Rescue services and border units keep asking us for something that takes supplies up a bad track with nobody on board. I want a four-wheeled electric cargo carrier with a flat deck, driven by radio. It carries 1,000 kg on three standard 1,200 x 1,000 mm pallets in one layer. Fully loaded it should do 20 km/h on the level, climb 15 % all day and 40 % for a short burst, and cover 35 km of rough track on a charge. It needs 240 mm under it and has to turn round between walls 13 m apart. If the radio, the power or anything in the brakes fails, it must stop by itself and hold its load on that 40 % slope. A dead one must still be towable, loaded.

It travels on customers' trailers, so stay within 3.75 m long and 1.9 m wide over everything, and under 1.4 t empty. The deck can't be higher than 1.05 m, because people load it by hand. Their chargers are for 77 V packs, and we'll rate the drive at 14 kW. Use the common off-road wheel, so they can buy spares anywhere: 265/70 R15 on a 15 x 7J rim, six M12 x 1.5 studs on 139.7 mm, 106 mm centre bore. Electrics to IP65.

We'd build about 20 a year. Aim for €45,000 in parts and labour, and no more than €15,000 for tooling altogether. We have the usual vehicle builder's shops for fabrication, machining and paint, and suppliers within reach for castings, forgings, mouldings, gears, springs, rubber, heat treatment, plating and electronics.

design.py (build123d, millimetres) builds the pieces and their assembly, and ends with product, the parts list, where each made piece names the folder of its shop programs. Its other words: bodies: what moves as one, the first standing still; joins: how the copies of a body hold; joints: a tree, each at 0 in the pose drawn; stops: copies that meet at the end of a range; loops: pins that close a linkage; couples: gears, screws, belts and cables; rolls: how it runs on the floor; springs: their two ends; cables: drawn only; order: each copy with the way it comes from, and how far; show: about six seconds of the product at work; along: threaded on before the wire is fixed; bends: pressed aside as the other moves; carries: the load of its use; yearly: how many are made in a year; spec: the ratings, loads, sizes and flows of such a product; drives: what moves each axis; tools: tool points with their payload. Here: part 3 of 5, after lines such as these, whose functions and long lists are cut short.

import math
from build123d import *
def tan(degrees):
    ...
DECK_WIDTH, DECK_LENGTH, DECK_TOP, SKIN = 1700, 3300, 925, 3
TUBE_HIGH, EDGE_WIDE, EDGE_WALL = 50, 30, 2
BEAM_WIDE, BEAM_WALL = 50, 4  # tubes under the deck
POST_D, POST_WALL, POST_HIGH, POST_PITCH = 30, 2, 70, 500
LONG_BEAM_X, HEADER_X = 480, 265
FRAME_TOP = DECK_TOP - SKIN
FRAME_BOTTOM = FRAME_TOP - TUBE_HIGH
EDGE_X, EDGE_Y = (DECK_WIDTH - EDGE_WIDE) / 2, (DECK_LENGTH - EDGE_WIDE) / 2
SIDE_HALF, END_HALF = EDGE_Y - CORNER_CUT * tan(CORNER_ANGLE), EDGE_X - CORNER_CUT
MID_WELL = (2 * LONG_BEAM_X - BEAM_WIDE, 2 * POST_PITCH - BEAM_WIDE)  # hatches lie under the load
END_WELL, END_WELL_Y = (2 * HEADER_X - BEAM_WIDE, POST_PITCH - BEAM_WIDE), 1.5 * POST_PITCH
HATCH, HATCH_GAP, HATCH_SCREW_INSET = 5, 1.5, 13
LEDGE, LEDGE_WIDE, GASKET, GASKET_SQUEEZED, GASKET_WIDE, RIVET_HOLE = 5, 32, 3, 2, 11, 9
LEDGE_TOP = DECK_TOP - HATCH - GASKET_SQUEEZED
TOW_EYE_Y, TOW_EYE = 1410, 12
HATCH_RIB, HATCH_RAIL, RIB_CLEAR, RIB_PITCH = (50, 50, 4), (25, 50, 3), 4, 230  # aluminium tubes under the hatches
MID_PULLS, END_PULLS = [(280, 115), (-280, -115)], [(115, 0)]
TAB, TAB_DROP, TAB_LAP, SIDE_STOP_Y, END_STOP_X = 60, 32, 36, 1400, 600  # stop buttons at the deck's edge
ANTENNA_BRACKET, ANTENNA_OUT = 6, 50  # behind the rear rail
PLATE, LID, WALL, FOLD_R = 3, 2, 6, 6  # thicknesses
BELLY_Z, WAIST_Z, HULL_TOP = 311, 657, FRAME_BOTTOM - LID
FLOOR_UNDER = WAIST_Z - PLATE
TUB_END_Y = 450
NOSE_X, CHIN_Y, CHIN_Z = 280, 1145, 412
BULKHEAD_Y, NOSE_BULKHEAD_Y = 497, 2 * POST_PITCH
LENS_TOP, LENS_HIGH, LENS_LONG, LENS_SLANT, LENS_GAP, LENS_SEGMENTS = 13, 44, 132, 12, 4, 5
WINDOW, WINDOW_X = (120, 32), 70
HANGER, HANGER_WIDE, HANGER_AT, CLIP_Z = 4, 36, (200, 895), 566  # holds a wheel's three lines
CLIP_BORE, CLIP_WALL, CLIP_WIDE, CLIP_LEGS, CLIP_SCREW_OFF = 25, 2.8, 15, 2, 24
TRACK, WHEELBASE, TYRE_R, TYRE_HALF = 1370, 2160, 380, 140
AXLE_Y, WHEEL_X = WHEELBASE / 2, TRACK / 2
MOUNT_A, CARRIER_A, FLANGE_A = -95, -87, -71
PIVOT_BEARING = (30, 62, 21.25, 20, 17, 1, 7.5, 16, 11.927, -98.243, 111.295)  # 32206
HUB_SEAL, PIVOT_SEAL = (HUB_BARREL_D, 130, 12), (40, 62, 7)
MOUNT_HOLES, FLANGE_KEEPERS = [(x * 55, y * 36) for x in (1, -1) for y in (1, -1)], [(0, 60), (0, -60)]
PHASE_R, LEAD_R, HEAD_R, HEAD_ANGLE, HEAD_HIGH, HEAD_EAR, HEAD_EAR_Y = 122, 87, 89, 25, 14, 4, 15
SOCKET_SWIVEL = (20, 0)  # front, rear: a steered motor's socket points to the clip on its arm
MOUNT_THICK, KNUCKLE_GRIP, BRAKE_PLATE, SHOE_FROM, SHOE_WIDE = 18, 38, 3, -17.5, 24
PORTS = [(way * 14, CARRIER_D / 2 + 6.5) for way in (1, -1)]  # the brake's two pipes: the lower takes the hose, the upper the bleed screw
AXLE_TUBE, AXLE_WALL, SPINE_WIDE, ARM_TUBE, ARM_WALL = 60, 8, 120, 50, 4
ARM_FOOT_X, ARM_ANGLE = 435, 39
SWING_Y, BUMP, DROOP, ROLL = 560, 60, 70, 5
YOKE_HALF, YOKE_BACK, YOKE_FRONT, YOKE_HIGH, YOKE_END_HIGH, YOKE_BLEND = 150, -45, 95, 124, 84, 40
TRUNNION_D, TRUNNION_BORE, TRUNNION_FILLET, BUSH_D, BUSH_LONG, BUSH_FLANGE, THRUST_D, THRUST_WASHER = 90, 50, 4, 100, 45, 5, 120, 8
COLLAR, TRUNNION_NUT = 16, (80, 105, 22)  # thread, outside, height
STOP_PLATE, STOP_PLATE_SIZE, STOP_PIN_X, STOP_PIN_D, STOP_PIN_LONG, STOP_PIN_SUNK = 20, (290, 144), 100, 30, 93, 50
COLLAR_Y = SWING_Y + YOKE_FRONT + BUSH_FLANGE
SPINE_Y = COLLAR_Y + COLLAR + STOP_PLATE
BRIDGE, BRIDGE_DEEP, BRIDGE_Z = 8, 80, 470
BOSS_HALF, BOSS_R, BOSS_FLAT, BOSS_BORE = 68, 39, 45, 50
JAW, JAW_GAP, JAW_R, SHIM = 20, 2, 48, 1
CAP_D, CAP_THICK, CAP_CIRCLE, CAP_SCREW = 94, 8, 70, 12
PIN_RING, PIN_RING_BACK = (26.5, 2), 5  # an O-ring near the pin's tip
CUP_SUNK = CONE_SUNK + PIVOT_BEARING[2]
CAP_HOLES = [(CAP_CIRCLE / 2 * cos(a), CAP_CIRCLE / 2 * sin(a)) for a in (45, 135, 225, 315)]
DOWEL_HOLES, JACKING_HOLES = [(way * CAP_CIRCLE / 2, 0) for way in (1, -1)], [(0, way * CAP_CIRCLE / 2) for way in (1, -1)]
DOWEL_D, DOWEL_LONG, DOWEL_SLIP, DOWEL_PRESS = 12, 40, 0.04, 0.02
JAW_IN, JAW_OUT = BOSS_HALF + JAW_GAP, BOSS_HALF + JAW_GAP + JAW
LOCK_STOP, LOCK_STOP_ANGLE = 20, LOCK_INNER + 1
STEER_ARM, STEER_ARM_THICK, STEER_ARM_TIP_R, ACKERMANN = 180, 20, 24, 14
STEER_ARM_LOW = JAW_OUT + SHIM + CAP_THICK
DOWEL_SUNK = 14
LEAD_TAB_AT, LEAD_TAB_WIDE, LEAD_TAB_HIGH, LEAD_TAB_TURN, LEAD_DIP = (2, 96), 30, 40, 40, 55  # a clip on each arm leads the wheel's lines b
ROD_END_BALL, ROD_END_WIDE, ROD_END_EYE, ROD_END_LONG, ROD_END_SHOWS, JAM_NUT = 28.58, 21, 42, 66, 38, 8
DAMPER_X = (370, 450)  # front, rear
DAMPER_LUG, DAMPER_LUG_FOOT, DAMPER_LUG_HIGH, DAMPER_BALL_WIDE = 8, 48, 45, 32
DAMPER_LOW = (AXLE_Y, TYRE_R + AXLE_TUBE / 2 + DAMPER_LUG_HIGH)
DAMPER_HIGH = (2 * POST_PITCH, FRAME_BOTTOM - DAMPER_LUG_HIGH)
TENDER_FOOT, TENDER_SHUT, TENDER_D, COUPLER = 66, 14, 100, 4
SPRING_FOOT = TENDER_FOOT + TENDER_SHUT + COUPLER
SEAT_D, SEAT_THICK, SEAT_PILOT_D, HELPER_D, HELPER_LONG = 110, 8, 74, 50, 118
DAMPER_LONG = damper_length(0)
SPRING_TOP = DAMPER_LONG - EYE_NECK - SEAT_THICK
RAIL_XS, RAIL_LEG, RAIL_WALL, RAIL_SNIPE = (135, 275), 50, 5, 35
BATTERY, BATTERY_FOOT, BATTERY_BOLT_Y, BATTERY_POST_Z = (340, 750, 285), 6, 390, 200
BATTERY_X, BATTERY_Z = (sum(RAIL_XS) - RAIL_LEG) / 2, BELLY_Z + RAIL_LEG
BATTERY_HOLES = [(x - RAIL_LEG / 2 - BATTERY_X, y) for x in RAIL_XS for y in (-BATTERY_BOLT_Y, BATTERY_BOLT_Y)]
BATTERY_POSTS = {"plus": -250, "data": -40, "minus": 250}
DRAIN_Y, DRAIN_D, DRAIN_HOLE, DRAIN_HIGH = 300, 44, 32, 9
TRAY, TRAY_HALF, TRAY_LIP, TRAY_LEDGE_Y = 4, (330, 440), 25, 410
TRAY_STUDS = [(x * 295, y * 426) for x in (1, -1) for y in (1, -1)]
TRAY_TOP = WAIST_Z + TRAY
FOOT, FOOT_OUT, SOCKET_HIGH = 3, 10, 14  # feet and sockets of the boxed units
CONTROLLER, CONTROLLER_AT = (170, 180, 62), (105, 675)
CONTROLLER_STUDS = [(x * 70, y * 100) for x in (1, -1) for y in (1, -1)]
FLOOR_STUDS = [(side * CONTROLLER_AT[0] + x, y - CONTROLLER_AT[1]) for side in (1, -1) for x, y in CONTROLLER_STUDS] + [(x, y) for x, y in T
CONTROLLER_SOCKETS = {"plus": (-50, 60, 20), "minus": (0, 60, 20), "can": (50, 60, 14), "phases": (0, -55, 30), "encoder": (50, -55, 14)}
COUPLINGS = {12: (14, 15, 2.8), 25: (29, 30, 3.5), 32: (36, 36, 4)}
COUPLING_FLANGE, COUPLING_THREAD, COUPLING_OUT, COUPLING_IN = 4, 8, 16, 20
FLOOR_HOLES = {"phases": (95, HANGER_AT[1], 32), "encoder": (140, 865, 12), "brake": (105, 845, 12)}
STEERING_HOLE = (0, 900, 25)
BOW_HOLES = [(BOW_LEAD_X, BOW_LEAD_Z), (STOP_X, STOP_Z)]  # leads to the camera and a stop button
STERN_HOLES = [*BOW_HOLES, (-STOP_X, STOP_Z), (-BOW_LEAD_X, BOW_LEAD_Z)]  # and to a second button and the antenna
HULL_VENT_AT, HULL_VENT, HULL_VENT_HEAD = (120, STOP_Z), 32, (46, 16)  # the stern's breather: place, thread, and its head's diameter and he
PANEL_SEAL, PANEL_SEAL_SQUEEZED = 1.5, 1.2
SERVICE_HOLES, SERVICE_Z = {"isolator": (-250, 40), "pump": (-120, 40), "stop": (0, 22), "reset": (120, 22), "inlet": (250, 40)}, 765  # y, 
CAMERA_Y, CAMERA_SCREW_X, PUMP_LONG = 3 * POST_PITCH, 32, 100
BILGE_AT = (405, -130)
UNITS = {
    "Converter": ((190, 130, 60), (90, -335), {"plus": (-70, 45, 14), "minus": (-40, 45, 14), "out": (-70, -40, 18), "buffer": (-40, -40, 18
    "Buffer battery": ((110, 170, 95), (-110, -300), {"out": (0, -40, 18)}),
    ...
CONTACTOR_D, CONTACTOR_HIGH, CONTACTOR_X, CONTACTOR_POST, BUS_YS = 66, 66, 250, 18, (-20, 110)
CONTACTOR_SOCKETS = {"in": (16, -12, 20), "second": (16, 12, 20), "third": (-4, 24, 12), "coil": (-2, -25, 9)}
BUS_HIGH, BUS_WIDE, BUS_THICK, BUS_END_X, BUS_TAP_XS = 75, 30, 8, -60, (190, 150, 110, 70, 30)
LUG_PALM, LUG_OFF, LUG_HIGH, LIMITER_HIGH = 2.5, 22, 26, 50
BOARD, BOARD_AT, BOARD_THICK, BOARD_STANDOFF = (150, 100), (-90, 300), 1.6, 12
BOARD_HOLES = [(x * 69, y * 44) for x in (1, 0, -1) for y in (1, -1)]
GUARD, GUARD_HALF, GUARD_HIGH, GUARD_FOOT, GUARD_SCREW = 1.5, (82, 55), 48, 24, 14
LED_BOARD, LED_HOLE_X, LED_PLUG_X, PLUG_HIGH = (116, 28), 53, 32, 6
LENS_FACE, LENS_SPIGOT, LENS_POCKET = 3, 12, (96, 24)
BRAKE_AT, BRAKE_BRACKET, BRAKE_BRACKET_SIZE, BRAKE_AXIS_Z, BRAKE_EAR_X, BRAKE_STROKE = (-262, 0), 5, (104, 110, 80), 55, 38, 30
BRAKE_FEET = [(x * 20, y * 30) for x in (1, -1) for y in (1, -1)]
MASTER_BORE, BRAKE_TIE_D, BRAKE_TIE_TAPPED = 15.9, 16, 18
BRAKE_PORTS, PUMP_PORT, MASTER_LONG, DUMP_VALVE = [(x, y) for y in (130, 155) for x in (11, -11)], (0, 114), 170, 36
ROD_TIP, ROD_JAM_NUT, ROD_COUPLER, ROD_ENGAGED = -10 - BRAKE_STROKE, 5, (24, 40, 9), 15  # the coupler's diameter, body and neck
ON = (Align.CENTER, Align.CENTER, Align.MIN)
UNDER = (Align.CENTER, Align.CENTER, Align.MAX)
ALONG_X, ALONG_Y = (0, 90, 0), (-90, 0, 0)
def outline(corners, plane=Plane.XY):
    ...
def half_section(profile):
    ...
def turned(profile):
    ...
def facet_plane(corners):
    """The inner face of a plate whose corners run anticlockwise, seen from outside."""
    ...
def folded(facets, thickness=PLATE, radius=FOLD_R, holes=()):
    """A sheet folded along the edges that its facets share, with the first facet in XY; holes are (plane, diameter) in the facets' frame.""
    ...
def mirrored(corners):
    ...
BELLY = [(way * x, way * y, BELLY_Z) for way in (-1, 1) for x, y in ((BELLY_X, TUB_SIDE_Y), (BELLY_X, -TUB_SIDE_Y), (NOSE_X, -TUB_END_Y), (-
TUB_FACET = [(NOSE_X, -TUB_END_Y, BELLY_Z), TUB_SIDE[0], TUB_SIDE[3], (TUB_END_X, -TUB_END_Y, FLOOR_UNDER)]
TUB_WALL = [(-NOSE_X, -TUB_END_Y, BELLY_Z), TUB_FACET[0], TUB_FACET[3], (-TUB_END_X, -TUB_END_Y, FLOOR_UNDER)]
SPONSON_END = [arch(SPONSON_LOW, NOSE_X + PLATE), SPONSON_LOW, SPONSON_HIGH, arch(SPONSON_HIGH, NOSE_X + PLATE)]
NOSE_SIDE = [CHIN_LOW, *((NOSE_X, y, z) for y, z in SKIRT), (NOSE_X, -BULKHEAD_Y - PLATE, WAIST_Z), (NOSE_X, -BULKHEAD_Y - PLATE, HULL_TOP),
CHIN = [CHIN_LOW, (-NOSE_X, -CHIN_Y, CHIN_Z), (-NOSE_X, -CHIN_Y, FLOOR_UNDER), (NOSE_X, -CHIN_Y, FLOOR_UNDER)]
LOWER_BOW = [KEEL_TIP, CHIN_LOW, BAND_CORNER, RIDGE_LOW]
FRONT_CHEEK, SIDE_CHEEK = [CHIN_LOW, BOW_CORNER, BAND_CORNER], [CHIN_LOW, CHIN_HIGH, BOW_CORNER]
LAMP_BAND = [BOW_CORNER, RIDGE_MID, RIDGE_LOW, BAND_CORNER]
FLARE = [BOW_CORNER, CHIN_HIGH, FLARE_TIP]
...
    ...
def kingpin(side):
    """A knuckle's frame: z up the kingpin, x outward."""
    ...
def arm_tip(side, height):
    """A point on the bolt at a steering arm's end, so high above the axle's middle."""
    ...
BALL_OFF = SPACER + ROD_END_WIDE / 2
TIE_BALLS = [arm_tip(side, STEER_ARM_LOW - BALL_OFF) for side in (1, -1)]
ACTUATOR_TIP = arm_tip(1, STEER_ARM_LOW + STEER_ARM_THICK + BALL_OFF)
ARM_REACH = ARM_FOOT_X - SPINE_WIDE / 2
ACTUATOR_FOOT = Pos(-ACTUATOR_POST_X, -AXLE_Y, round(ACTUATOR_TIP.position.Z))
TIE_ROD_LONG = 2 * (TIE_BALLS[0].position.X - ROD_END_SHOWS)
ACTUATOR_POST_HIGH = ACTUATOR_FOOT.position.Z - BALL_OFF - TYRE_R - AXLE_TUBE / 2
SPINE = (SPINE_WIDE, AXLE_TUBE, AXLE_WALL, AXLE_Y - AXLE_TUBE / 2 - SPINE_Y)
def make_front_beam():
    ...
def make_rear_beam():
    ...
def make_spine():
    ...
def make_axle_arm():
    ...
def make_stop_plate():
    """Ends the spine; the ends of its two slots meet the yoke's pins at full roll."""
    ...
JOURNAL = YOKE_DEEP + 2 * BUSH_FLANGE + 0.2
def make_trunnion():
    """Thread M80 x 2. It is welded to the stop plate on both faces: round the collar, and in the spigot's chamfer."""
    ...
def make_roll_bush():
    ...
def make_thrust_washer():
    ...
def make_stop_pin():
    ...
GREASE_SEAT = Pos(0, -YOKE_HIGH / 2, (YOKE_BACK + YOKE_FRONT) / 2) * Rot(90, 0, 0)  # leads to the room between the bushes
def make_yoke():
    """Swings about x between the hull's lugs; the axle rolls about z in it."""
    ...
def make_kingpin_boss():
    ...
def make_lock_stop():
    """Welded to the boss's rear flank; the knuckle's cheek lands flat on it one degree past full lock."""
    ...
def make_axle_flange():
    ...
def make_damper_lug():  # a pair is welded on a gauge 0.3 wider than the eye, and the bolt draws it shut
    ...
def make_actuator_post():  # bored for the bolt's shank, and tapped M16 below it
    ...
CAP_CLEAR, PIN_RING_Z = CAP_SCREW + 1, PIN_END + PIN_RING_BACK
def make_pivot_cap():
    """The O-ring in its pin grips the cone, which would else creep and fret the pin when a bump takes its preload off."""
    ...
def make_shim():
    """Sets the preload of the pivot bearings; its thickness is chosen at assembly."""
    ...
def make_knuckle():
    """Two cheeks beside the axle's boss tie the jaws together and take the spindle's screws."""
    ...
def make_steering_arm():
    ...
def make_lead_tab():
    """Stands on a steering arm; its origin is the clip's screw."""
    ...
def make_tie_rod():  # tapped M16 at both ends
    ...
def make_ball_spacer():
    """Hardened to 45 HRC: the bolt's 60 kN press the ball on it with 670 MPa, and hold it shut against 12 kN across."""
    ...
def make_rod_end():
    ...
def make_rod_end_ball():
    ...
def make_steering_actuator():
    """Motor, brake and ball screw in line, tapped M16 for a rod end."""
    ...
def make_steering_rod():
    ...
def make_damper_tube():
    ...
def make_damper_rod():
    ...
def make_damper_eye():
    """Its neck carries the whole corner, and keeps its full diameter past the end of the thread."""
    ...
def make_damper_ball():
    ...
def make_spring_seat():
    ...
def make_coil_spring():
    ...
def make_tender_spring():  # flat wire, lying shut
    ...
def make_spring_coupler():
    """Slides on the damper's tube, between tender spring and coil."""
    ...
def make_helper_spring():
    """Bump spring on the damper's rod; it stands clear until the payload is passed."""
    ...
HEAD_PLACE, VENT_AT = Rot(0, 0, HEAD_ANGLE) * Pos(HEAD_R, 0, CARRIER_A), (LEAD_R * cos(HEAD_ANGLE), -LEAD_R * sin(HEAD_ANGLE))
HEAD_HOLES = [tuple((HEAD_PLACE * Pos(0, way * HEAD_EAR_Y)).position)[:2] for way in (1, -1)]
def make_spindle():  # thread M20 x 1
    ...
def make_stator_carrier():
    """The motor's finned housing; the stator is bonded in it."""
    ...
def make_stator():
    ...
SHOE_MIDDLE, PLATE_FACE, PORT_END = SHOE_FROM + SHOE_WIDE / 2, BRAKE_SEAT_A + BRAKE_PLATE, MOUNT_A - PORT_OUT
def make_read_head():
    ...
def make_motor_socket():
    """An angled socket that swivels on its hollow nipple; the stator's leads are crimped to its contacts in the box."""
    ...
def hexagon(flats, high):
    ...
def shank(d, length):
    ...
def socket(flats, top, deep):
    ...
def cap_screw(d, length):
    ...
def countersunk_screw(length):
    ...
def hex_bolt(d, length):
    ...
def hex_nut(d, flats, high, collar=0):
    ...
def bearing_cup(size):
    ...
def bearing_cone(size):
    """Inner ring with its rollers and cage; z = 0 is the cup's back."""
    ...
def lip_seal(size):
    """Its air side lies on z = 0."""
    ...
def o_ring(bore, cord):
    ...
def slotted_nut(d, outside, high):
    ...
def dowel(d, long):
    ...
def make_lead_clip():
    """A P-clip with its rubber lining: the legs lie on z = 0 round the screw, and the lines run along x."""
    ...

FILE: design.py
def make_grease_nipple():
    with BuildPart() as nipple:
        add(shank(8, 5.5))
        with BuildSketch():
            RegularPolygon(4.5, 6, major_radius=False, rotation=30)
        extrude(amount=3)
        revolve(half_section([(0, 3), (3, 3), (2.45, 4.4), (2.45, 5.8), (3.25, 6.8), (3.25, 7.9), (1.6, 10.5), (0, 10.5)]), Axis.Z)
        with Locations((0, 0, 10.5)):
            Cylinder(1, 1, mode=Mode.SUBTRACT)
        with Locations((0, 0, 9.6)):
            Sphere(0.9)
        with Locations((0, 0, -5.5)):
            Cylinder(1.25, 8.5, align=ON, mode=Mode.SUBTRACT)
    return nipple.part


def make_rivet_nut():
    """Its head is the hatch's stop."""
    r = RIVET_HOLE / 2  # at its set length, without the collar that folds out under the ledge
    return turned([(0, -22.5), (r, -22.5, 0.6), (r, 0), (6.5, 0), (6.5, GASKET_SQUEEZED), (3.6, GASKET_SQUEEZED), (3.6, -7.5), (3, -7.5), (3, -21), (0, -21)])


def coupling(d, inside=True):
    """A bulkhead connector or union: a sealed flange on z = 0, a thread below it, and a socket at each end."""
    with BuildPart() as body:
        add([shank(d, COUPLING_THREAD), hexagon(COUPLINGS[d][0], COUPLING_FLANGE), turned([(0, 0), (0.47 * d, 0), (0.47 * d, COUPLING_OUT, 0.5), (0, COUPLING_OUT)])])
        if inside:
            add(shank(d - 2, COUPLING_IN))
    return body.part


def make_clinch_stud():
    return turned([(0, 0), (3, 0), (3, 16, 0.6), (0, 16)])


def make_weld_stud():
    return turned([(0, 0), (3.75, 0), (3.75, 1, 0.25), (2.67, 1), (2.67, 2), (3, 2), (3, 16, 0.6), (0, 16)])


def make_flange_nut():
    with BuildPart() as nut:
        add([turned([(0, 0), (7.1, 0), (7.1, 1.1), (4.5, 2), (0, 2)]), hexagon(10, 6)])
        Hole(3)
    return nut.part


def make_clinch_nut():
    return turned([(2.5, -0.9), (3.2, -0.9), (3.2, 0), (4.35, 0), (4.35, 2), (2.5, 2)])


def make_tapping_screw():
    return turned([(0, -9.5), (0.3, -9.5), (1.45, -7.2), (1.45, 0), (2.75, 0), (2.75, 2.4, 1), (0, 2.4)])


def make_drain_plug():
    with BuildPart() as plug:
        add([shank(20, 14), turned([(0, 0), (12.5, 0), (12.5, 4, 0.5), (0, 4)])])
        add(socket(10, 4, 7.5), mode=Mode.SUBTRACT)
    return plug.part


def make_blind_plug():
    with BuildPart() as plug:
        add([shank(STEERING_HOLE[2], COUPLING_THREAD), hexagon(COUPLINGS[STEERING_HOLE[2]][0], COUPLING_FLANGE)])
    return plug.part


def make_vent():
    return turned([(0, -8), (6, -8, 0.6), (6, 0), (8.5, 0), (8.5, 8, 1.5), (0, 8)])


def make_hull_vent():
    r, high = HULL_VENT_HEAD[0] / 2, HULL_VENT_HEAD[1]
    return turned([(0, -COUPLING_THREAD), (HULL_VENT / 2, -COUPLING_THREAD, 0.6), (HULL_VENT / 2, 0), (r, 0), (r, high, 3), (0, high)])


# ---- Lamps: a fluted lens, bonded in the window, carries the LED board
LENS_OUTLINE = [(x - WINDOW_X, y) for x, y in ((LENS_GAP, -LENS_HIGH / 2), (LENS_GAP + LENS_LONG + LENS_SLANT, -LENS_HIGH / 2), (LENS_GAP + LENS_LONG, LENS_HIGH / 2), (LENS_GAP, LENS_HIGH / 2))]
FLUTE_XS, FLUTE_WIDE, FLUTE_DEEP = [LENS_GAP - WINDOW_X + LENS_LONG * k / LENS_SEGMENTS for k in range(1, LENS_SEGMENTS)], 2, 1
LENS_PLUG = (WINDOW[0] - 0.6, WINDOW[1] - 0.6, 4)


def make_left_lens():
    with BuildPart() as lens:
        extrude(outline(LENS_OUTLINE), LENS_FACE)
        with BuildSketch():
            RectangleRounded(*LENS_PLUG)
            RectangleRounded(*LENS_POCKET, 5, mode=Mode.SUBTRACT)
        extrude(amount=-LENS_SPIGOT)
        with Locations(*[(x, 0, LENS_FACE) for x in FLUTE_XS]):
            Box(FLUTE_WIDE, 2 * LENS_HIGH, FLUTE_DEEP, align=UNDER, mode=Mode.SUBTRACT)
        with Locations(*[(x, 0, -LENS_SPIGOT) for x in (-LED_HOLE_X, LED_HOLE_X)]):
            Cylinder(1.2, 10, align=ON, mode=Mode.SUBTRACT)
    return lens.part


def make_right_lens():
    with BuildPart() as lens:
        add(make_left_lens())
        mirror(about=Plane.YZ, mode=Mode.REPLACE)
    return lens.part


def circuit_board(size, holes):
    with BuildPart() as board:
        with BuildSketch():
            RectangleRounded(*size, 3)
            with Locations(*holes):
                Circle(1.6, mode=Mode.SUBTRACT)
        extrude(amount=BOARD_THICK)
    return board.part


def make_led_board():
    return circuit_board(LED_BOARD, [(-LED_HOLE_X, 0), (LED_HOLE_X, 0)])


def make_control_board():
    return circuit_board(BOARD, BOARD_HOLES)


# ---- Equipment tray and what stands on it
def feet(size):
    """The two screw places of a boxed unit, at the ends of its long side."""
    return [(way * (size[0] / 2 + FOOT_OUT), 0) if size[0] > size[1] else (0, way * (size[1] / 2 + FOOT_OUT)) for way in (1, -1)]


def boxed(size, sockets, holes=None, hole_d=5.5, fins=0):
    holes = holes or feet(size)
    with BuildPart() as unit:
        with BuildSketch():
            RectangleRounded(*(max(size[i], 2 * holes[0][i] + 18) for i in (0, 1)), 5)
            with Locations(*holes):
                Circle(hole_d / 2, mode=Mode.SUBTRACT)
        extrude(amount=FOOT)
        with BuildSketch():
            RectangleRounded(size[0], size[1], 5)
        extrude(amount=size[2])
        if fins:
            with Locations((0, 0, size[2])), GridLocations(size[0] / (fins + 1), 0, fins, 1):
                Box(7, 0.35 * size[1], 12, align=UNDER, mode=Mode.SUBTRACT)
        for x, y, d in sockets.values():
            with Locations((x, y, size[2])):
                Cylinder(d / 2, SOCKET_HIGH, align=ON)
    return unit.part


def make_unit(name):
    return boxed(UNITS[name][0], UNITS[name][2], fins=13 * (name == "Converter"))


def make_motor_controller():
    return boxed(CONTROLLER, CONTROLLER_SOCKETS, CONTROLLER_STUDS, 8, fins=12)


CONTACTOR_FEET, INSULATOR_FEET = feet((0, CONTACTOR_D)), feet((0, BUS_WIDE))


def footed(d, high, holes):
    with BuildPart() as piece:
        with BuildSketch():
            SlotCenterToCenter(2 * holes[0][1], 18, rotation=90)
            with Locations(*holes):
                Circle(2.75, mode=Mode.SUBTRACT)
        extrude(amount=FOOT)
        Cylinder(d / 2, high, align=ON)
    return piece.part


def make_contactor():
    with BuildPart() as contactor:
        add(footed(CONTACTOR_D, CONTACTOR_HIGH, CONTACTOR_FEET))
        for x, y, d in CONTACTOR_SOCKETS.values():
            with Locations((x, y, CONTACTOR_HIGH)):
                Cylinder(d / 2, SOCKET_HIGH, align=ON)
        with Locations((-CONTACTOR_POST, 0, BUS_HIGH)):
            Cylinder(9, 12, align=UNDER)
            Cylinder(4, 14, align=UNDER, mode=Mode.SUBTRACT)
    return contactor.part


def make_insulator():
    with BuildPart() as insulator:
        add(footed(BUS_WIDE, BUS_HIGH, INSULATOR_FEET))
        with Locations((0, 0, BUS_HIGH)):
            Cylinder(4, 14, align=UNDER, mode=Mode.SUBTRACT)
    return insulator.part


BUS_BOLT_XS = (BUS_END_X, CONTACTOR_X - CONTACTOR_POST)


def make_busbar():
    with BuildPart() as bar:
        with BuildSketch():
            with Locations((sum(BUS_BOLT_XS) / 2, 0)):
                RectangleRounded(BUS_BOLT_XS[1] - BUS_BOLT_XS[0] + 28, BUS_WIDE, 5)
        extrude(amount=BUS_THICK)
        with Locations(*[(x, 0) for x in BUS_BOLT_XS]):
            Hole(4.5)
        with Locations(*[(x, 0) for x in BUS_TAP_XS]):
            Hole(4)
    return bar.part


def cable_lug(barrel, high):
    with BuildPart() as lug:
        with BuildSketch():
            with Locations((0, LUG_OFF / 2)):
                SlotCenterToCenter(LUG_OFF, 17, rotation=90)
            Circle(4.2, mode=Mode.SUBTRACT)
        extrude(amount=LUG_PALM)
        with Locations((0, LUG_OFF)):
            Cylinder(barrel / 2, high, align=ON)
    return lug.part


def trough(half_x, half_y, bottom, top):
    """The facets of a sheet with both x edges folded to another height."""
    base = [(x * half_x, y * half_y, bottom) for x, y in ((-1, 1), (1, 1), (1, -1), (-1, -1))][::1 if top > bottom else -1]
    side = [(half_x, -half_y, bottom), (half_x, half_y, bottom), (half_x, half_y, top), (half_x, -half_y, top)][::1 if top > bottom else -1]
    return [base, side, mirrored(side)]


def shifted(at, places):
    return [(at[0] + x, at[1] + y) for x, y in places]


GUARD_SCREWS = [(x * (GUARD_HALF[0] + GUARD_SCREW), y * 35) for x in (1, -1) for y in (1, -1)]
UNIT_SCREWS = [place for size, at, _ in UNITS.values() for place in shifted(at, feet(size))]
UNIT_SCREWS += [place for y in BUS_YS for place in shifted((CONTACTOR_X, y), CONTACTOR_FEET) + shifted((BUS_END_X, y), INSULATOR_FEET)]
TRAY_SCREWS = [(*p, high) for places, high in ((UNIT_SCREWS, FOOT), (shifted(BRAKE_AT, BRAKE_FEET), BRAKE_BRACKET), (shifted(BOARD_AT, GUARD_SCREWS), GUARD)) for p in places]
TRAY_FACETS = trough(*TRAY_HALF, TRAY_TOP, TRAY_TOP + TRAY_LIP)
GUARD_FOOT_FACET = [(x, y, GUARD) for x, y in ((GUARD_HALF[0], -GUARD_HALF[1]), (GUARD_HALF[0] + GUARD_FOOT, -GUARD_HALF[1]), (GUARD_HALF[0] + GUARD_FOOT, GUARD_HALF[1]), (GUARD_HALF[0], GUARD_HALF[1]))]
GUARD_FACETS = trough(*GUARD_HALF, GUARD_HIGH, 0) + [[(x, y, 0) for x, y, _ in f] for f in (GUARD_FOOT_FACET, mirrored(GUARD_FOOT_FACET))]
BRAKE_FACETS = trough(BRAKE_BRACKET_SIZE[1] / 2, BRAKE_BRACKET_SIZE[0] / 2, BRAKE_BRACKET, BRAKE_BRACKET_SIZE[2])
BRAKE_FACE = BRAKE_BRACKET_SIZE[1] / 2 + BRAKE_BRACKET


TRAY_CLINCH_HOLES = [(x, y, 6.4) for x, y, _ in TRAY_SCREWS] + [(x, y, 4.2) for x, y in shifted(BOARD_AT, BOARD_HOLES)]


def make_tray():
    holes = TRAY_CLINCH_HOLES + [(x, y, 8) for x, y in TRAY_STUDS]
    return folded(TRAY_FACETS, TRAY, 4, [(Plane((x, y, TRAY_TOP)), d) for x, y, d in holes])


def make_board_guard():
    return folded(GUARD_FACETS, GUARD, 2, [(Plane((x, y, 0)), 5.5) for x, y in GUARD_SCREWS])


def make_brake_bracket():
    """Holds the actuator on one cheek and the master cylinder on the other."""
    cheeks = [(Plane((way * BRAKE_BRACKET_SIZE[1] / 2, y, BRAKE_AXIS_Z), z_dir=(1, 0, 0)), d) for way in (1, -1) for y, d in ((0, 26), (BRAKE_EAR_X, 9), (-BRAKE_EAR_X, 9))]
    return folded(BRAKE_FACETS, BRAKE_BRACKET, 8, cheeks + [(Plane((y, x, BRAKE_BRACKET)), 5.5) for x, y in BRAKE_FEET])


def make_brake_tie():
    """Takes the actuator's push from cheek to cheek; tapped M8 at both ends."""
    long = BRAKE_BRACKET_SIZE[1]
    with BuildPart() as tie:
        Cylinder(BRAKE_TIE_D / 2, long)
        with Locations(*[(0, 0, way * (long - BRAKE_TIE_TAPPED) / 2) for way in (1, -1)]):
            Cylinder(4, BRAKE_TIE_TAPPED, mode=Mode.SUBTRACT)
        with Locations(*[(0, 0, way * (long / 2 - BRAKE_TIE_TAPPED)) for way in (1, -1)]):
            Cylinder(3.4, 12, mode=Mode.SUBTRACT)
    return tie.part

def eared(d, length, bore, deep):
    """A barrel behind a flange with two ears; z runs away from the bracket."""
    with BuildPart() as barrel:
        with BuildSketch():
            SlotCenterToCenter(2 * BRAKE_EAR_X, 28)
            with Locations((-BRAKE_EAR_X, 0), (BRAKE_EAR_X, 0)):
                Circle(4.5, mode=Mode.SUBTRACT)
        extrude(amount=8)
        revolve(half_section([(0, -4), (12.85, -4, 0.5), (12.85, 0), (d / 2, 0), (d / 2, length, 2), (0, length)]), Axis.Z)
        with Locations((0, 0, deep)):
            Cylinder(bore / 2, deep + 4, align=UNDER, mode=Mode.SUBTRACT)
    return barrel.part


def make_brake_actuator():
    with BuildPart() as actuator:
        add(eared(56, 230, 20.1, 70))
        with Locations((0, 0, 190)):
            Cylinder(8, 40, rotation=ALONG_Y, align=ON)  # socket
    return actuator.part


def make_brake_rod():  # pushed out: the brakes are held off
    return turned([(0, 70 - BRAKE_STROKE), (10, 70 - BRAKE_STROKE), (10, ROD_TIP, 1), (5, ROD_TIP), (5, ROD_TIP + 20), (0, ROD_TIP + 20)])


COUPLER_END = ROD_TIP - ROD_COUPLER[2] - ROD_COUPLER[1]


def make_rod_coupler():
    """Lets the piston lie 1 mm and 4 degrees out of line with the rod; its stud and jam nut set the piston's free play."""
    r, shoulder = ROD_COUPLER[0] / 2, ROD_TIP - ROD_COUPLER[2]
    return turned([(0, ROD_TIP + ROD_ENGAGED), (5, ROD_TIP + ROD_ENGAGED, 0.6), (5, shoulder), (r, shoulder, 2), (r, COUPLER_END + 18, 2), (8.5, COUPLER_END + 18), (8.5, COUPLER_END, 0.5),
                   (5, COUPLER_END), (5, COUPLER_END + ROD_ENGAGED + 2), (0, COUPLER_END + ROD_ENGAGED + 2)])


def make_master_cylinder():
    with BuildPart() as cylinder:
        add(eared(44, MASTER_LONG, MASTER_BORE + 0.1, 70 + BRAKE_STROKE))
        with Locations((0, 20, 65)):
            Box(50, 44, 80, align=(Align.CENTER, Align.MIN, Align.CENTER))  # reservoir
            Cylinder(16, 54, rotation=ALONG_Y, align=ON)
        with Locations(*[(x, 0, z) for x, z in [*BRAKE_PORTS, PUMP_PORT]]):
            Cylinder(6, 34, rotation=ALONG_Y, align=ON)  # unions M10 x 1
        with Locations((0, 0, MASTER_LONG)):
            Cylinder(16, DUMP_VALVE, align=ON)
        with Locations((0, 0, MASTER_LONG + DUMP_VALVE / 2)):
            Cylinder(7, 30, rotation=ALONG_Y, align=ON)  # the dump valve's socket
    return cylinder.part


PUSH_COLLAR = -2 * BRAKE_FACE - COUPLER_END


def make_master_piston():
    """Its push rod is screwed into the coupler, up to a collar."""
    back, front = 5 + BRAKE_STROKE, 70 + BRAKE_STROKE
    return turned([(0, PUSH_COLLAR - ROD_ENGAGED), (5, PUSH_COLLAR - ROD_ENGAGED, 0.6), (5, PUSH_COLLAR), (8, PUSH_COLLAR), (8, PUSH_COLLAR + 8), (5, PUSH_COLLAR + 8), (5, back), (MASTER_BORE / 2, back), (MASTER_BORE / 2, front), (0, front)])


def make_battery():
    with BuildPart() as battery:
        Box(*BATTERY, align=ON)
        fillet(battery.edges().filter_by(Axis.Z), 12)
        with BuildSketch():
            RectangleRounded(RAIL_XS[1] - RAIL_XS[0] + 40, 2 * BATTERY_BOLT_Y + 30, 8)
            with Locations(*BATTERY_HOLES):
                Circle(5.5, mode=Mode.SUBTRACT)
        extrude(amount=BATTERY_FOOT)
        with Locations(*[(BATTERY[0] / 2, y, BATTERY_POST_Z) for y in BATTERY_POSTS.values()]):
            Cylinder(13, SOCKET_HIGH, rotation=ALONG_X, align=ON)
    return battery.part


# ---- Fittings on the hull's far side and stern, with z outward from the plate's inner face
def make_stop_button():
    return turned([(0, -44), (9.5, -44, 1), (9.5, -12), (11, -12, 0.6), (11, PLATE), (14.75, PLATE), (14.75, 14, 1), (9, 14), (9, 23), (20, 25, 1), (20, 42, 7), (0, 42)])


def make_reset_button():
    return turned([(0, -44), (9.5, -44, 1), (9.5, -12), (11, -12, 0.6), (11, PLATE), (14.75, PLATE), (14.75, 14, 1), (11, 14), (11, 16, 1), (0, 16)])


def make_release_pump():
    """Wound in by hand, it lets the brakes go so that a dead carrier can be towed."""
    with BuildPart() as pump:
        revolve(half_section([(0, -PUMP_LONG), (6, -PUMP_LONG), (6, 12 - PUMP_LONG), (16, 12 - PUMP_LONG, 1), (16, -14), (20, -14, 1), (20, PLATE), (30, PLATE), (30, 8, 1), (7, 8), (7, 38), (0, 38)]), Axis.Z)
        with Locations((0, 0, 31)):
            Cylinder(5, 90, rotation=ALONG_X)  # handle
    return pump.part


def make_isolator():
    with BuildPart() as isolator:
        Box(70, 70, 50, align=UNDER)
        add(turned([(0, 0), (20, 0), (20, 14, 1), (0, 14)]))
        Box(12, 34, 40, align=ON)  # key
        for x, y, d in ISOLATOR_POSTS:
            with Locations((x, y, -50)):
                Cylinder(d / 2, SOCKET_HIGH, align=UNDER)
    return isolator.part


ISOLATOR_POSTS = [(-20, -18, 20), (-20, 18, 20), (20, 0, 20), (20, -23, 16), (20, 23, 16)]  # 77 V: two in, one out; 24 V: in, out


def make_charge_inlet():
    return turned([(0, -30), (14, -30), (14, -14), (20, -14, 1), (20, PLATE), (30, PLATE), (30, 8, 1), (24, 8), (24, 26, 3), (0, 26)])


def make_antenna():
    return turned([(0, -16), (8, -16, 0.8), (8, 0), (45, 0), (45, 10), (36, 26, 4), (0, 26)])


def make_camera():
    """Hangs under the deck's overhang and looks along -y."""
    with BuildPart() as camera:
        with BuildSketch():
            SlotCenterToCenter(2 * CAMERA_SCREW_X, 18)
            with Locations((-CAMERA_SCREW_X, 0), (CAMERA_SCREW_X, 0)):
                Circle(2.25, mode=Mode.SUBTRACT)
        extrude(amount=-FOOT)
        with Locations((0, -8)):
            Box(44, 46, 34, align=UNDER)
        with Locations((0, -31, -19)):
            Cylinder(12, 16, rotation=ALONG_Y)
        with Locations((22, -15, -24)):
            Cylinder(6, 16, rotation=ALONG_X)  # socket
    return camera.part


def make_bilge_switch():
    with BuildPart() as switch:
        with Locations((0, 15)):
            Box(30, 54, FOOT, align=ON)
        with Locations((0, 27)):
            Cylinder(14, 45, align=ON)
        Hole(4)
    return switch.part


# ---- Places. Ends count front, rear; corners front left, front right, rear right, rear left
ENDS = [Rot(0, 0, 0), Rot(0, 0, 180)]
CORNERS = [(end, side) for end in (0, 1) for side in (1, -1)]
FLIP = Rot(180, 0, 0)


def frame(origin, x_dir, z_dir):
    return Location(Plane(origin, x_dir, z_dir))


def other_side(v):
    return Vector(-v.X, v.Y, v.Z)


def both_ends(*places):
    return [end * place for end in ENDS for place in places]


def quartered(corners):
    """The four places of a hull plate: as drawn, turned over for the right side, and both at the stern."""
    plane = facet_plane(corners)
    return both_ends(plane.location, frame(other_side(plane.origin + plane.z_dir * PLATE), other_side(plane.x_dir), -other_side(plane.z_dir)))


def spanning(a, b, z):
    return frame(((a[0] + b[0]) / 2, (a[1] + b[1]) / 2, z), (b[0] - a[0], b[1] - a[1], 0), (0, 0, 1))


def aimed(start, goal, up=(0, 0, 1)):
    """At start, with z toward the goal and y as near to up as it can be."""
    way = (Vector(goal) - Vector(start)).normalized()
    return frame(start, Vector(up).cross(way), way)


def across(x, y, z, way=1):
    """For a plate that stands lengthwise, from x toward +x."""
    return frame((x, y, z), (0, way, 0), (1, 0, 0))


FRAME_Z, RAIL_Z = FRAME_TOP - TUBE_HIGH / 2, DECK_TOP + POST_HIGH + TUBE_HIGH / 2
LOOP = {z: {"side": both_ends(spanning((EDGE_X, -SIDE_HALF), (EDGE_X, SIDE_HALF), z)), "end": both_ends(spanning((-END_HALF, -EDGE_Y), (END_HALF, -EDGE_Y), z)),
            "corner": both_ends(corner := spanning((END_HALF, -EDGE_Y), (EDGE_X, -SIDE_HALF), z), Pos(0, 0, 2 * z) * Rot(0, 180, 0) * corner)} for z in (FRAME_Z, RAIL_Z)}
OUTRIGGER_YS = [k * POST_PITCH for k in (-3, -1, 0, 1, 3)]  # none over the tyres
OUTRIGGER_X = LONG_BEAM_X + (BEAM_WIDE + OUTRIGGER[3]) / 2
WELLS = [(MID_WELL, 0), (END_WELL, -END_WELL_Y), (END_WELL, END_WELL_Y)]
HATCH_SCREWS = [Pos(x, y + middle, DECK_TOP) for well, middle in WELLS for x, y in hatch_screws(well)]
PULLS = [Pos(x, y, DECK_TOP) for x, y in MID_PULLS] + both_ends(*[Pos(x, y - END_WELL_Y, DECK_TOP) for x, y in END_PULLS])
UNDER_HATCH = Pos(0, 0, DECK_TOP - HATCH - HATCH_RIB[1] / 2)
DRAINS = both_ends(Pos(0, -DRAIN_Y, BELLY_Z - PLATE) * FLIP)
ANTENNA_SEAT = Pos(0, DECK_LENGTH / 2 + ANTENNA_OUT, RAIL_Z + TUBE_HIGH / 2 - 1.5 * EDGE_WALL - ANTENNA_BRACKET)
CLIPS = [ENDS[end] * Pos(side * HANGER_AT[0], CLIP_BORE / 2 + CLIP_WALL - HANGER_AT[1], CLIP_Z + CLIP_SCREW_OFF) * Rot(90, 0, 0) for end, side in CORNERS]
RAILS = both_ends(*[frame((x, 0, BATTERY_Z), (0, -1, 0), (0, 0, -1)) for x in RAIL_XS])
BATTERIES = both_ends(Pos(BATTERY_X, 0, BATTERY_Z))
BATTERY_BOLTS = [battery * Pos(x, y) for battery in BATTERIES for x, y in BATTERY_HOLES]

HUB_CENTRE = Pos(0, -AXLE_Y, TYRE_R)
REARWARD = Rot(-90, 0, 0)
YOKES = both_ends(Pos(0, -SWING_Y, TYRE_R) * Rot(90, 0, 0))
TRUNNIONS = both_ends(Pos(0, -COLLAR_Y, TYRE_R) * REARWARD)
LEFT_ARM = spanning((SPINE_WIDE / 2, AXLE_TUBE / 2 - AXLE_Y + ARM_REACH * tan(ARM_ANGLE)), (ARM_FOOT_X, AXLE_TUBE / 2 - AXLE_Y), TYRE_R)
KINGPINS = [kingpin(1), kingpin(-1)]
PIVOTS = [yoke * Rot(0, side * 90, 0) * Pos(0, 0, YOKE_HALF) for yoke in YOKES for side in (1, -1)] + [pin * turn * Pos(0, 0, BOSS_HALF) for pin in KINGPINS for turn in (Pos(), FLIP)]
CAPS = [pivot * Pos(0, 0, JAW_GAP + JAW + SHIM) for pivot in PIVOTS]
ARM_CAPS = (4, 6)
LEAD_TABS = [kingpin(side) * Pos(LEAD_TAB_AT[0], side * LEAD_TAB_AT[1], STEER_ARM_LOW + STEER_ARM_THICK + LEAD_TAB_HIGH) * Rot(0, 0, -side * LEAD_TAB_TURN) * ENDS[side < 0] * REARWARD for side in (1, -1)]
ARM_CLIPS = [tab * Rot(0, 0, side * LEAD_DIP) for tab, side in zip(LEAD_TABS, (1, -1))]
DRIVES = [ENDS[end] * frame((side * WHEEL_X, -AXLE_Y, TYRE_R), (0, side, 0), (side, 0, 0)) for end, side in CORNERS]
HOUSINGS = [drive * ENDS[side < 0] for drive, (_, side) in zip(DRIVES, CORNERS)]  # x toward the hull's middle, where the lines come from
BRAKE_TURN = Rot(0, 0, -90)
MOTOR_SOCKETS = [drive * Pos(side * PHASE_R, 0, MOUNT_A) * Rot(0, 180, -side * SOCKET_SWIVEL[end]) for drive, (end, side) in zip(DRIVES, CORNERS)]
ENCODER_SEAT = Pos(LEAD_R, 0, MOUNT_A) * FLIP
BLEED_PORTS, HOSE_PORTS = ([drive * Pos(side * PORTS[0][1], way * PORTS[0][0], PORT_END) * FLIP for drive, (_, side) in zip(DRIVES, CORNERS)] for way in (1, -1))
TIE_ENDS = [aimed(a.position, a.position * 2 - b.position) for a, b in (TIE_BALLS, TIE_BALLS[::-1])]
ACTUATOR = aimed(ACTUATOR_FOOT.position, ACTUATOR_TIP.position, (0, 1, 0))
ROD_ENDS = TIE_ENDS + [aimed(a.position, a.position * 2 - b.position) for a, b in ((ACTUATOR_TIP, ACTUATOR_FOOT), (ACTUATOR_FOOT, ACTUATOR_TIP))]
BALLS = [*TIE_BALLS, ACTUATOR_TIP, ACTUATOR_FOOT]
SPACERS = [ball * turn * Pos(0, 0, -BALL_OFF) for ball in BALLS for turn in (Pos(), FLIP)]  # under and over each ball
DAMPER_XS = [side * DAMPER_X[end] for end, side in CORNERS]
DAMPERS = [ENDS[end] * frame((x, -DAMPER_LOW[0], DAMPER_LOW[1]), (1, 0, 0), (0, DAMPER_LOW[0] - DAMPER_HIGH[0], DAMPER_HIGH[1] - DAMPER_LOW[1])) for (end, _), x in zip(CORNERS, DAMPER_XS)]
DAMPER_PINS = [damper * Pos(0, 0, z) * Rot(0, way * side * 90, 0) for damper, (_, side) in zip(DAMPERS, CORNERS) for z, way in ((0, -1), (DAMPER_LONG, 1))]  # z toward the bolt's head
DAMPER_LUGS = [ENDS[end] * across(x + dx, -y, z, way) for (end, _), x in zip(CORNERS, DAMPER_XS) for (y, z), way in ((DAMPER_LOW, 1), (DAMPER_HIGH, -1)) for dx in (DAMPER_BALL_WIDE / 2, -DAMPER_BALL_WIDE / 2 - DAMPER_LUG)]
LUG_OUTSIDE = DAMPER_BALL_WIDE / 2 + DAMPER_LUG

LENS_AT = LENS_MIDDLE + BOW_PLANE.z_dir * PLATE
LENSES = both_ends(frame(LENS_AT, BOW_PLANE.x_dir, BOW_PLANE.z_dir), frame(other_side(LENS_AT), -other_side(BOW_PLANE.x_dir), other_side(BOW_PLANE.z_dir)))
LED_BOARDS = [lens * Pos(0, 0, -LENS_SPIGOT - BOARD_THICK) for lens in LENSES]
CAMERAS = both_ends(Pos(0, -CAMERA_Y, FRAME_BOTTOM))
CONTROLLERS = [ENDS[end] * Pos(side * CONTROLLER_AT[0], -CONTROLLER_AT[1], WAIST_Z) for end, side in CORNERS]
STUDS_ON_HULL = both_ends(*[Pos(x, y, WAIST_Z) for x, y in FLOOR_STUDS]) + [Pos(*BILGE_AT, BELLY_Z)]
STUD_GRIPS = [TRAY if place in TRAY_STUDS else FOOT for place in FLOOR_STUDS] * 2 + [FOOT]
# Holes in the hull's skin, on its inner face, with z outward
FLOOR_SEATS = {name: [ENDS[end] * Pos(side * x, -y, WAIST_Z) * FLIP for end, side in CORNERS] for name, (x, y, _) in FLOOR_HOLES.items()}
STEERING_SEATS = both_ends(Pos(STEERING_HOLE[0], -STEERING_HOLE[1], WAIST_Z) * FLIP)
BOW_SEATS = [end * bow_seat(x, z).location for end, holes in zip(ENDS, (BOW_HOLES, STERN_HOLES)) for x, z in holes]
SMALL_SEATS = FLOOR_SEATS["brake"] + FLOOR_SEATS["encoder"] + BOW_SEATS
VENT_SEAT = ENDS[1] * bow_seat(*HULL_VENT_AT).location
SERVICE_SEATS = {name: service_seat(y).location for name, (y, _) in SERVICE_HOLES.items()}
TAB_INSET, TAB_Z = EDGE_WIDE / 2 + PLATE, FRAME_BOTTOM - TAB_DROP
# Front, right, rear; the left side's stop button is on the hull
TABS = [frame((END_STOP_X, TAB_INSET - EDGE_Y, TAB_Z), (1, 0, 0), (0, -1, 0)), frame((TAB_INSET - EDGE_X, SIDE_STOP_Y, TAB_Z), (0, -1, 0), (-1, 0, 0)),
        frame((END_STOP_X, EDGE_Y - TAB_INSET, TAB_Z), (-1, 0, 0), (0, 1, 0))]
BUTTON_SEATS = [*TABS, SERVICE_SEATS["stop"], SERVICE_SEATS["reset"]]
OUTER_FACE, ON_SEAL = Pos(0, 0, PLATE), Pos(0, 0, PANEL_SEAL_SQUEEZED)
BUTTONS = [seat * ON_SEAL for seat in BUTTON_SEATS]
ISOLATOR, INLET, PUMP = SERVICE_SEATS["isolator"] * ON_SEAL.inverse(), SERVICE_SEATS["inlet"] * ON_SEAL, SERVICE_SEATS["pump"] * ON_SEAL
ON_TRAY = Pos(0, 0, TRAY_TOP)
BUS_TAPS = [[Pos(x, y, TRAY_TOP + BUS_HIGH + BUS_THICK) * turn for x in BUS_TAP_XS] for y, turn in zip(BUS_YS, ENDS[::-1])]  # plus, minus
LIMITERS, LARGE_LUGS = BUS_TAPS[0], BUS_TAPS[1][:4]
BOARD_PLACE = Pos(*BOARD_AT, WAIST_Z + BOARD_STANDOFF)
BRAKE_ENDS = [Pos(*BRAKE_AT, TRAY_TOP + BRAKE_AXIS_Z) * aimed((0, way * BRAKE_FACE, 0), (0, way * 2 * BRAKE_FACE, 0)) for way in (-1, 1)]  # actuator, master cylinder

if __name__ == "__main__":
    nut_16, keeper_screw, damper_ball, flange_nut = hex_nut(16, 24, 14.8, 4.8), countersunk_screw(16), make_damper_ball(), make_flange_nut()
    lens_left, lens_right = make_left_lens(), make_right_lens()

    def at(places, piece):
        return [place * piece for place in places]

    def on_drives(piece, *places):
        return at([drive * place for drive in DRIVES for place in places or [Pos()]], piece)

    def on_housings(piece, *places):
        return at([housing * place for housing in HOUSINGS for place in places or [Pos()]], piece)

    assembly = Compound(children=[
        facet_plane(BELLY).location * make_belly(),  # Belly-1
        *at(quartered(TUB_FACET), make_tub_facet()),  # Tub facet
        *at(both_ends(facet_plane(TUB_WALL).location), make_tub_wall()),  # Tub wall
        *at(both_ends(Pos(0, 0, FLOOR_UNDER)), make_floor()),  # Floor
        SPONSON_PLANE.location * make_service_side(),  # Service side-1
        ENDS[1] * SPONSON_PLANE.location * make_sponson_side(),  # Sponson side-1
        *at(quartered(SPONSON_END), make_sponson_end()),  # Sponson end
        *at(quartered(NOSE_SIDE), make_nose_side()),  # Nose side
        *at(both_ends(facet_plane(CHIN).location), make_chin()),  # Chin
        *at(both_ends(Pos(0, 0, CHIN_Z - PLATE)), make_keel()),  # Keel
        *at(both_ends(facet_plane(LOWER_BOW).location), make_lower_bow()),  # Lower bow
        *at(quartered(FRONT_CHEEK), make_front_cheek()),  # Front cheek
        *at(quartered(SIDE_CHEEK), make_side_cheek()),  # Side cheek
        *at(quartered(LAMP_BAND), make_lamp_band()),  # Lamp band
        *at(quartered(FLARE), make_flare()),  # Flare
        *at(quartered(WING), make_wing()),  # Wing
        BOW_PLANE.location * make_bow(),  # Bow-1
        ENDS[1] * BOW_PLANE.location * make_stern(),  # Stern-1
        *at(quartered(BAND_STRIP), make_band_strip()),  # Band strip
        *at(quartered(CHEEK_STRIP), make_cheek_strip()),  # Cheek strip
        *at(quartered(NOSE_STRIP), make_nose_strip()),  # Nose strip
        *at(both_ends(facet_plane(CHINE).location), make_chine_strip()),  # Chine strip
        *at(both_ends(facet_plane(STEM).location), make_stem_strip()),  # Stem strip
        *at(both_ends(Pos(0, 0, HULL_TOP)), make_lid()),  # Lid
        *at(quartered(ARCH_CLOSER), make_arch_closer()),  # Arch closer
        *at(quartered(SHORT_CLOSER), make_short_closer()),  # Short closer
        *at(both_ends(Pos(0, -BULKHEAD_Y, WAIST_Z) * Rot(90, 0, 0)), make_bulkhead()),  # Bulkhead
        *at(both_ends(Pos(0, -NOSE_BULKHEAD_Y, WAIST_Z) * Rot(90, 0, 0)), make_nose_bulkhead()),  # Nose bulkhead
        *at(both_ends(*[across(x, -SWING_Y, TYRE_R) for x in (YOKE_HALF + JAW_GAP, -YOKE_HALF - JAW_GAP - JAW)]), make_swing_lug()),  # Swing lug
        *at(both_ends(Pos(0, -TUB_END_Y - WALL, BRIDGE_Z)), make_lug_bridge()),  # Lug bridge
        *at(RAILS, make_battery_rail()),  # Battery rail
        *at([bolt * Pos(0, 0, -RAIL_WALL) * FLIP for bolt in BATTERY_BOLTS], hex_nut(10, 17, 8)),  # Weld nut
        *at(DRAINS, make_drain_boss()),  # Drain boss
        *at([drain * Pos(0, 0, DRAIN_HIGH) for drain in DRAINS], make_drain_plug()),  # Drain plug
        *at([clip * Pos(0, 0, -HANGER) for clip in CLIPS], make_lead_hanger()),  # Lead hanger
        *at(CLIPS + ARM_CLIPS, make_lead_clip()),  # Lead clip
        *at([clip * Pos(0, 0, CLIP_LEGS) for clip in CLIPS + ARM_CLIPS], cap_screw(6, 16)),  # Clip screw
        *at([clip * Pos(0, 0, -HANGER) * FLIP for clip in CLIPS + ARM_CLIPS], flange_nut),  # Clip nut
        *at([stud * Pos(0, 0, -PLATE) for stud in STUDS_ON_HULL[:-1]], make_clinch_stud()),  # Clinch stud
        STUDS_ON_HULL[-1] * make_weld_stud(),  # Weld stud-1
        *at([place for z in LOOP for place in LOOP[z]["side"]], make_side_tube()),  # Side tube
        *at([place for z in LOOP for place in LOOP[z]["end"]], make_end_tube()),  # End tube
        *at([place for z in LOOP for place in LOOP[z]["corner"]], make_corner_tube()),  # Corner tube
        *at(both_ends(Pos(LONG_BEAM_X, 0, FRAME_Z) * Rot(0, 0, 90)), make_long_beam()),  # Long beam
        *at(both_ends(*[Pos(0, -k * POST_PITCH, FRAME_Z) for k in (1, 2)]), make_crossmember()),  # Crossmember
        *at(both_ends(Pos(0, -CAMERA_Y, FRAME_Z)), make_camera_crossmember()),  # Camera crossmember
        *at(both_ends(*[Pos(x, -END_WELL_Y, FRAME_Z) * Rot(0, 0, 90) for x in (HEADER_X, -HEADER_X)]), make_header()),  # Header
        *at(both_ends(*[Pos(OUTRIGGER_X, y, FRAME_Z) for y in OUTRIGGER_YS]), make_outrigger()),  # Outrigger
        *at(both_ends(*[across(x - TOW_EYE / 2, -TOW_EYE_Y, FRAME_BOTTOM, -1) for x in (LONG_BEAM_X, -LONG_BEAM_X)]), make_tow_eye()),  # Tow eye
        *at(TABS, make_button_tab()),  # Button tab
        ANTENNA_SEAT * make_antenna_bracket(),  # Antenna bracket-1
        Pos(0, 0, FRAME_TOP) * make_middle_skin(),  # Middle skin-1
        ENDS[1] * Pos(0, 0, FRAME_TOP) * make_front_skin(),  # Front skin-1
        Pos(0, 0, FRAME_TOP) * make_front_skin(),  # Rear skin-1
        *at([Pos(0, 0, FRAME_TOP) * post for post in POSTS], make_post()),  # Post
        Pos(0, 0, LEDGE_TOP - LEDGE) * make_middle_ledge(),  # Middle ledge-1
        *at(both_ends(Pos(0, -END_WELL_Y, LEDGE_TOP - LEDGE)), make_end_ledge()),  # End ledge
        Pos(0, 0, LEDGE_TOP) * make_middle_gasket(),  # Middle gasket-1
        *at(both_ends(Pos(0, -END_WELL_Y, LEDGE_TOP)), make_end_gasket()),  # End gasket
        Pos(0, 0, DECK_TOP - HATCH) * make_middle_hatch(),  # Middle hatch-1
        *at(both_ends(Pos(0, -END_WELL_Y, DECK_TOP - HATCH)), make_end_hatch()),  # End hatch
        *at(both_ends(UNDER_HATCH * Pos((MIDDLE_RIB[3] + HATCH_RAIL[0]) / 2, 0) * Rot(0, 0, 90)), make_hatch_rail()),  # Hatch rail
        *at([UNDER_HATCH * Pos(0, k * RIB_PITCH) for k in (-1, 0, 1)], make_middle_rib()),  # Middle rib
        *at(both_ends(UNDER_HATCH * Pos(0, -END_WELL_Y) * Rot(0, 0, 90)), make_end_rib()),  # End rib
        *at(PULLS, make_hatch_pull()),  # Hatch pull
        *at([screw * Pos(0, 0, LEDGE_TOP - DECK_TOP) for screw in HATCH_SCREWS], make_rivet_nut()),  # Rivet nut
        *at(HATCH_SCREWS, countersunk_screw(25)),  # Hatch screw
        HUB_CENTRE * Rot(90, 0, 0) * make_front_beam(),  # Front beam-1
        ENDS[1] * HUB_CENTRE * make_rear_beam(),  # Rear beam-1
        *at(both_ends(Pos(0, -SPINE_Y - SPINE[3] / 2, TYRE_R) * Rot(0, 0, 90)), make_spine()),  # Spine
        *at(both_ends(LEFT_ARM, Pos(0, 0, 2 * TYRE_R) * Rot(0, 180, 0) * LEFT_ARM), make_axle_arm()),  # Axle arm
        *at(both_ends(Pos(0, -SPINE_Y, TYRE_R) * REARWARD), make_stop_plate()),  # Stop plate
        *at(TRUNNIONS, make_trunnion()),  # Trunnion
        *at(KINGPINS, make_kingpin_boss()),  # Kingpin boss
        *at([pin * turn * Pos(0, 0, -LOCK_STOP / 2) for pin, turn in zip(KINGPINS, (Pos(), FLIP))], make_lock_stop()),  # Lock stop
        *at([drive * Pos(0, 0, MOUNT_A) for drive in DRIVES[2:]], make_axle_flange()),  # Axle flange
        *at(DAMPER_LUGS, make_damper_lug()),  # Damper lug
        ACTUATOR_FOOT * Pos(0, 0, -BALL_OFF - ACTUATOR_POST_HIGH) * make_actuator_post(),  # Actuator post-1
        *at(YOKES, make_yoke()),  # Yoke
        *at([yoke * face for yoke in YOKES for face in (Pos(0, 0, YOKE_FRONT), Pos(0, 0, YOKE_BACK) * FLIP)], make_roll_bush()),  # Roll bush
        *at([yoke * Pos(x, 0, YOKE_FRONT - STOP_PIN_SUNK) for yoke in YOKES for x in (-STOP_PIN_X, STOP_PIN_X)], make_stop_pin()),  # Stop pin
        *at([yoke * GREASE_SEAT for yoke in YOKES], make_grease_nipple()),  # Grease nipple
        *at([t * Pos(0, 0, JOURNAL) for t in TRUNNIONS], make_thrust_washer()),  # Thrust washer
        *at([t * Pos(0, 0, JOURNAL + THRUST_WASHER) for t in TRUNNIONS], slotted_nut(*TRUNNION_NUT)),  # Trunnion nut
        *at([pivot * Pos(0, 0, -CUP_SUNK) for pivot in PIVOTS], bearing_cup(PIVOT_BEARING)),  # Pivot cup
        *at([pivot * Pos(0, 0, -CUP_SUNK) for pivot in PIVOTS], bearing_cone(PIVOT_BEARING)),  # Pivot cone
        *at([pivot * FLIP for pivot in PIVOTS], lip_seal(PIVOT_SEAL)),  # Pivot seal

        *at([cap * Pos(0, 0, -SHIM) for cap in CAPS], make_shim()),  # Shim
        *at(CAPS, make_pivot_cap()),  # Pivot cap
        *at([cap * Pos(0, 0, PIN_RING_Z) for cap in CAPS], o_ring(*PIN_RING)),  # Pin ring
        *at([cap * Pos(x, y, CAP_THICK) for k, cap in enumerate(CAPS) if k not in ARM_CAPS for x, y in CAP_HOLES], cap_screw(CAP_SCREW, 25)),  # Cap screw
        *at([CAPS[k] * Pos(x, y, CAP_THICK + STEER_ARM_THICK) for k in ARM_CAPS for x, y in CAP_HOLES], cap_screw(CAP_SCREW, 45)),  # Arm screw
        *at(KINGPINS, make_knuckle()),  # Knuckle
        *at([pin * Pos(x, y, JAW_OUT - DOWEL_SUNK) for pin in KINGPINS for x, y in DOWEL_HOLES], dowel(DOWEL_D, DOWEL_LONG)),  # Arm dowel
        *at([KINGPINS[0] * Pos(0, 0, STEER_ARM_LOW), KINGPINS[1] * Pos(0, 0, STEER_ARM_LOW + STEER_ARM_THICK) * FLIP], make_steering_arm()),  # Steering arm
        *at([tab * Pos(0, 0, -HANGER) for tab in LEAD_TABS], make_lead_tab()),  # Lead tab
        TIE_ENDS[0] * Pos(0, 0, -ROD_END_SHOWS - TIE_ROD_LONG / 2) * make_tie_rod(),  # Tie rod-1
        *at(ROD_ENDS, make_rod_end()),  # Rod end
        *at([ball * REARWARD for ball in BALLS], make_rod_end_ball()),  # Rod end ball
        *at([end * Pos(0, 0, -ROD_END_SHOWS) for end in ROD_ENDS], hex_nut(16, 24, JAM_NUT)),  # Jam nut
        *at(SPACERS, make_ball_spacer()),  # Ball spacer
        SPACERS[0] * FLIP * hex_bolt(16, 120),  # Long arm bolt-1
        SPACERS[2] * FLIP * hex_bolt(16, 90),  # Short arm bolt-1
        *at([SPACERS[5] * FLIP, arm_tip(-1, STEER_ARM_LOW + STEER_ARM_THICK)], nut_16),  # Arm nut
        SPACERS[7] * FLIP * hex_bolt(16, 80),  # Post bolt-1
        ACTUATOR * make_steering_actuator(),  # Steering actuator-1
        ACTUATOR * make_steering_rod(),  # Steering rod-1
        *at(DAMPERS, make_damper_tube()),  # Damper tube
        *at(DAMPERS, make_damper_rod()),  # Damper rod
        *at(DAMPER_PINS[::2], damper_ball),  # Lower ball
        *at([damper * Pos(0, 0, DAMPER_LONG) for damper in DAMPERS], make_damper_eye()),  # Damper eye
        *at(DAMPER_PINS[1::2], damper_ball),  # Upper ball
        *at([damper * Pos(0, 0, SPRING_TOP) for damper in DAMPERS], make_spring_seat()),  # Spring seat
        *at([damper * Pos(0, 0, SPRING_FOOT) for damper in DAMPERS], make_coil_spring()),  # Coil spring
        *at([damper * Pos(0, 0, TENDER_FOOT) for damper in DAMPERS], make_tender_spring()),  # Tender spring
        *at([damper * Pos(0, 0, TENDER_FOOT + TENDER_SHUT) for damper in DAMPERS], make_spring_coupler()),  # Spring coupler
        *at([damper * Pos(0, 0, SPRING_TOP - SEAT_THICK) for damper in DAMPERS], make_helper_spring()),  # Helper spring
        *at([pin * Pos(0, 0, LUG_OUTSIDE) for pin in DAMPER_PINS], hex_bolt(16, 70)),  # Damper bolt
        *at([pin * FLIP * Pos(0, 0, LUG_OUTSIDE) for pin in DAMPER_PINS], nut_16),  # Damper nut
        *on_housings(make_stator_carrier()),  # Stator carrier
        *on_housings(make_stator()),  # Stator
        *at(MOTOR_SOCKETS, make_motor_socket()),  # Motor socket
        *on_housings(coupling(12, inside=False), ENCODER_SEAT),  # Encoder socket
        *on_housings(make_vent(), Pos(*VENT_AT, MOUNT_A) * FLIP),  # Motor vent
        *on_housings(make_read_head(), HEAD_PLACE),  # Read head
        *on_housings(cap_screw(3, 8), *[Pos(x, y, CARRIER_A + HEAD_EAR) for x, y in HEAD_HOLES]),  # Head screw
        *on_housings(make_spindle()),  # Spindle
        *on_housings(keeper_screw, *[Pos(x, y, MOUNT_A) * FLIP for x, y in FLANGE_KEEPERS]),  # Carrier screw
        *at([drive * Pos(x, y, MOUNT_A - KNUCKLE_GRIP) * FLIP for drive in DRIVES[:2] for x, y in MOUNT_HOLES], cap_screw(12, 60)),  # Knuckle screw
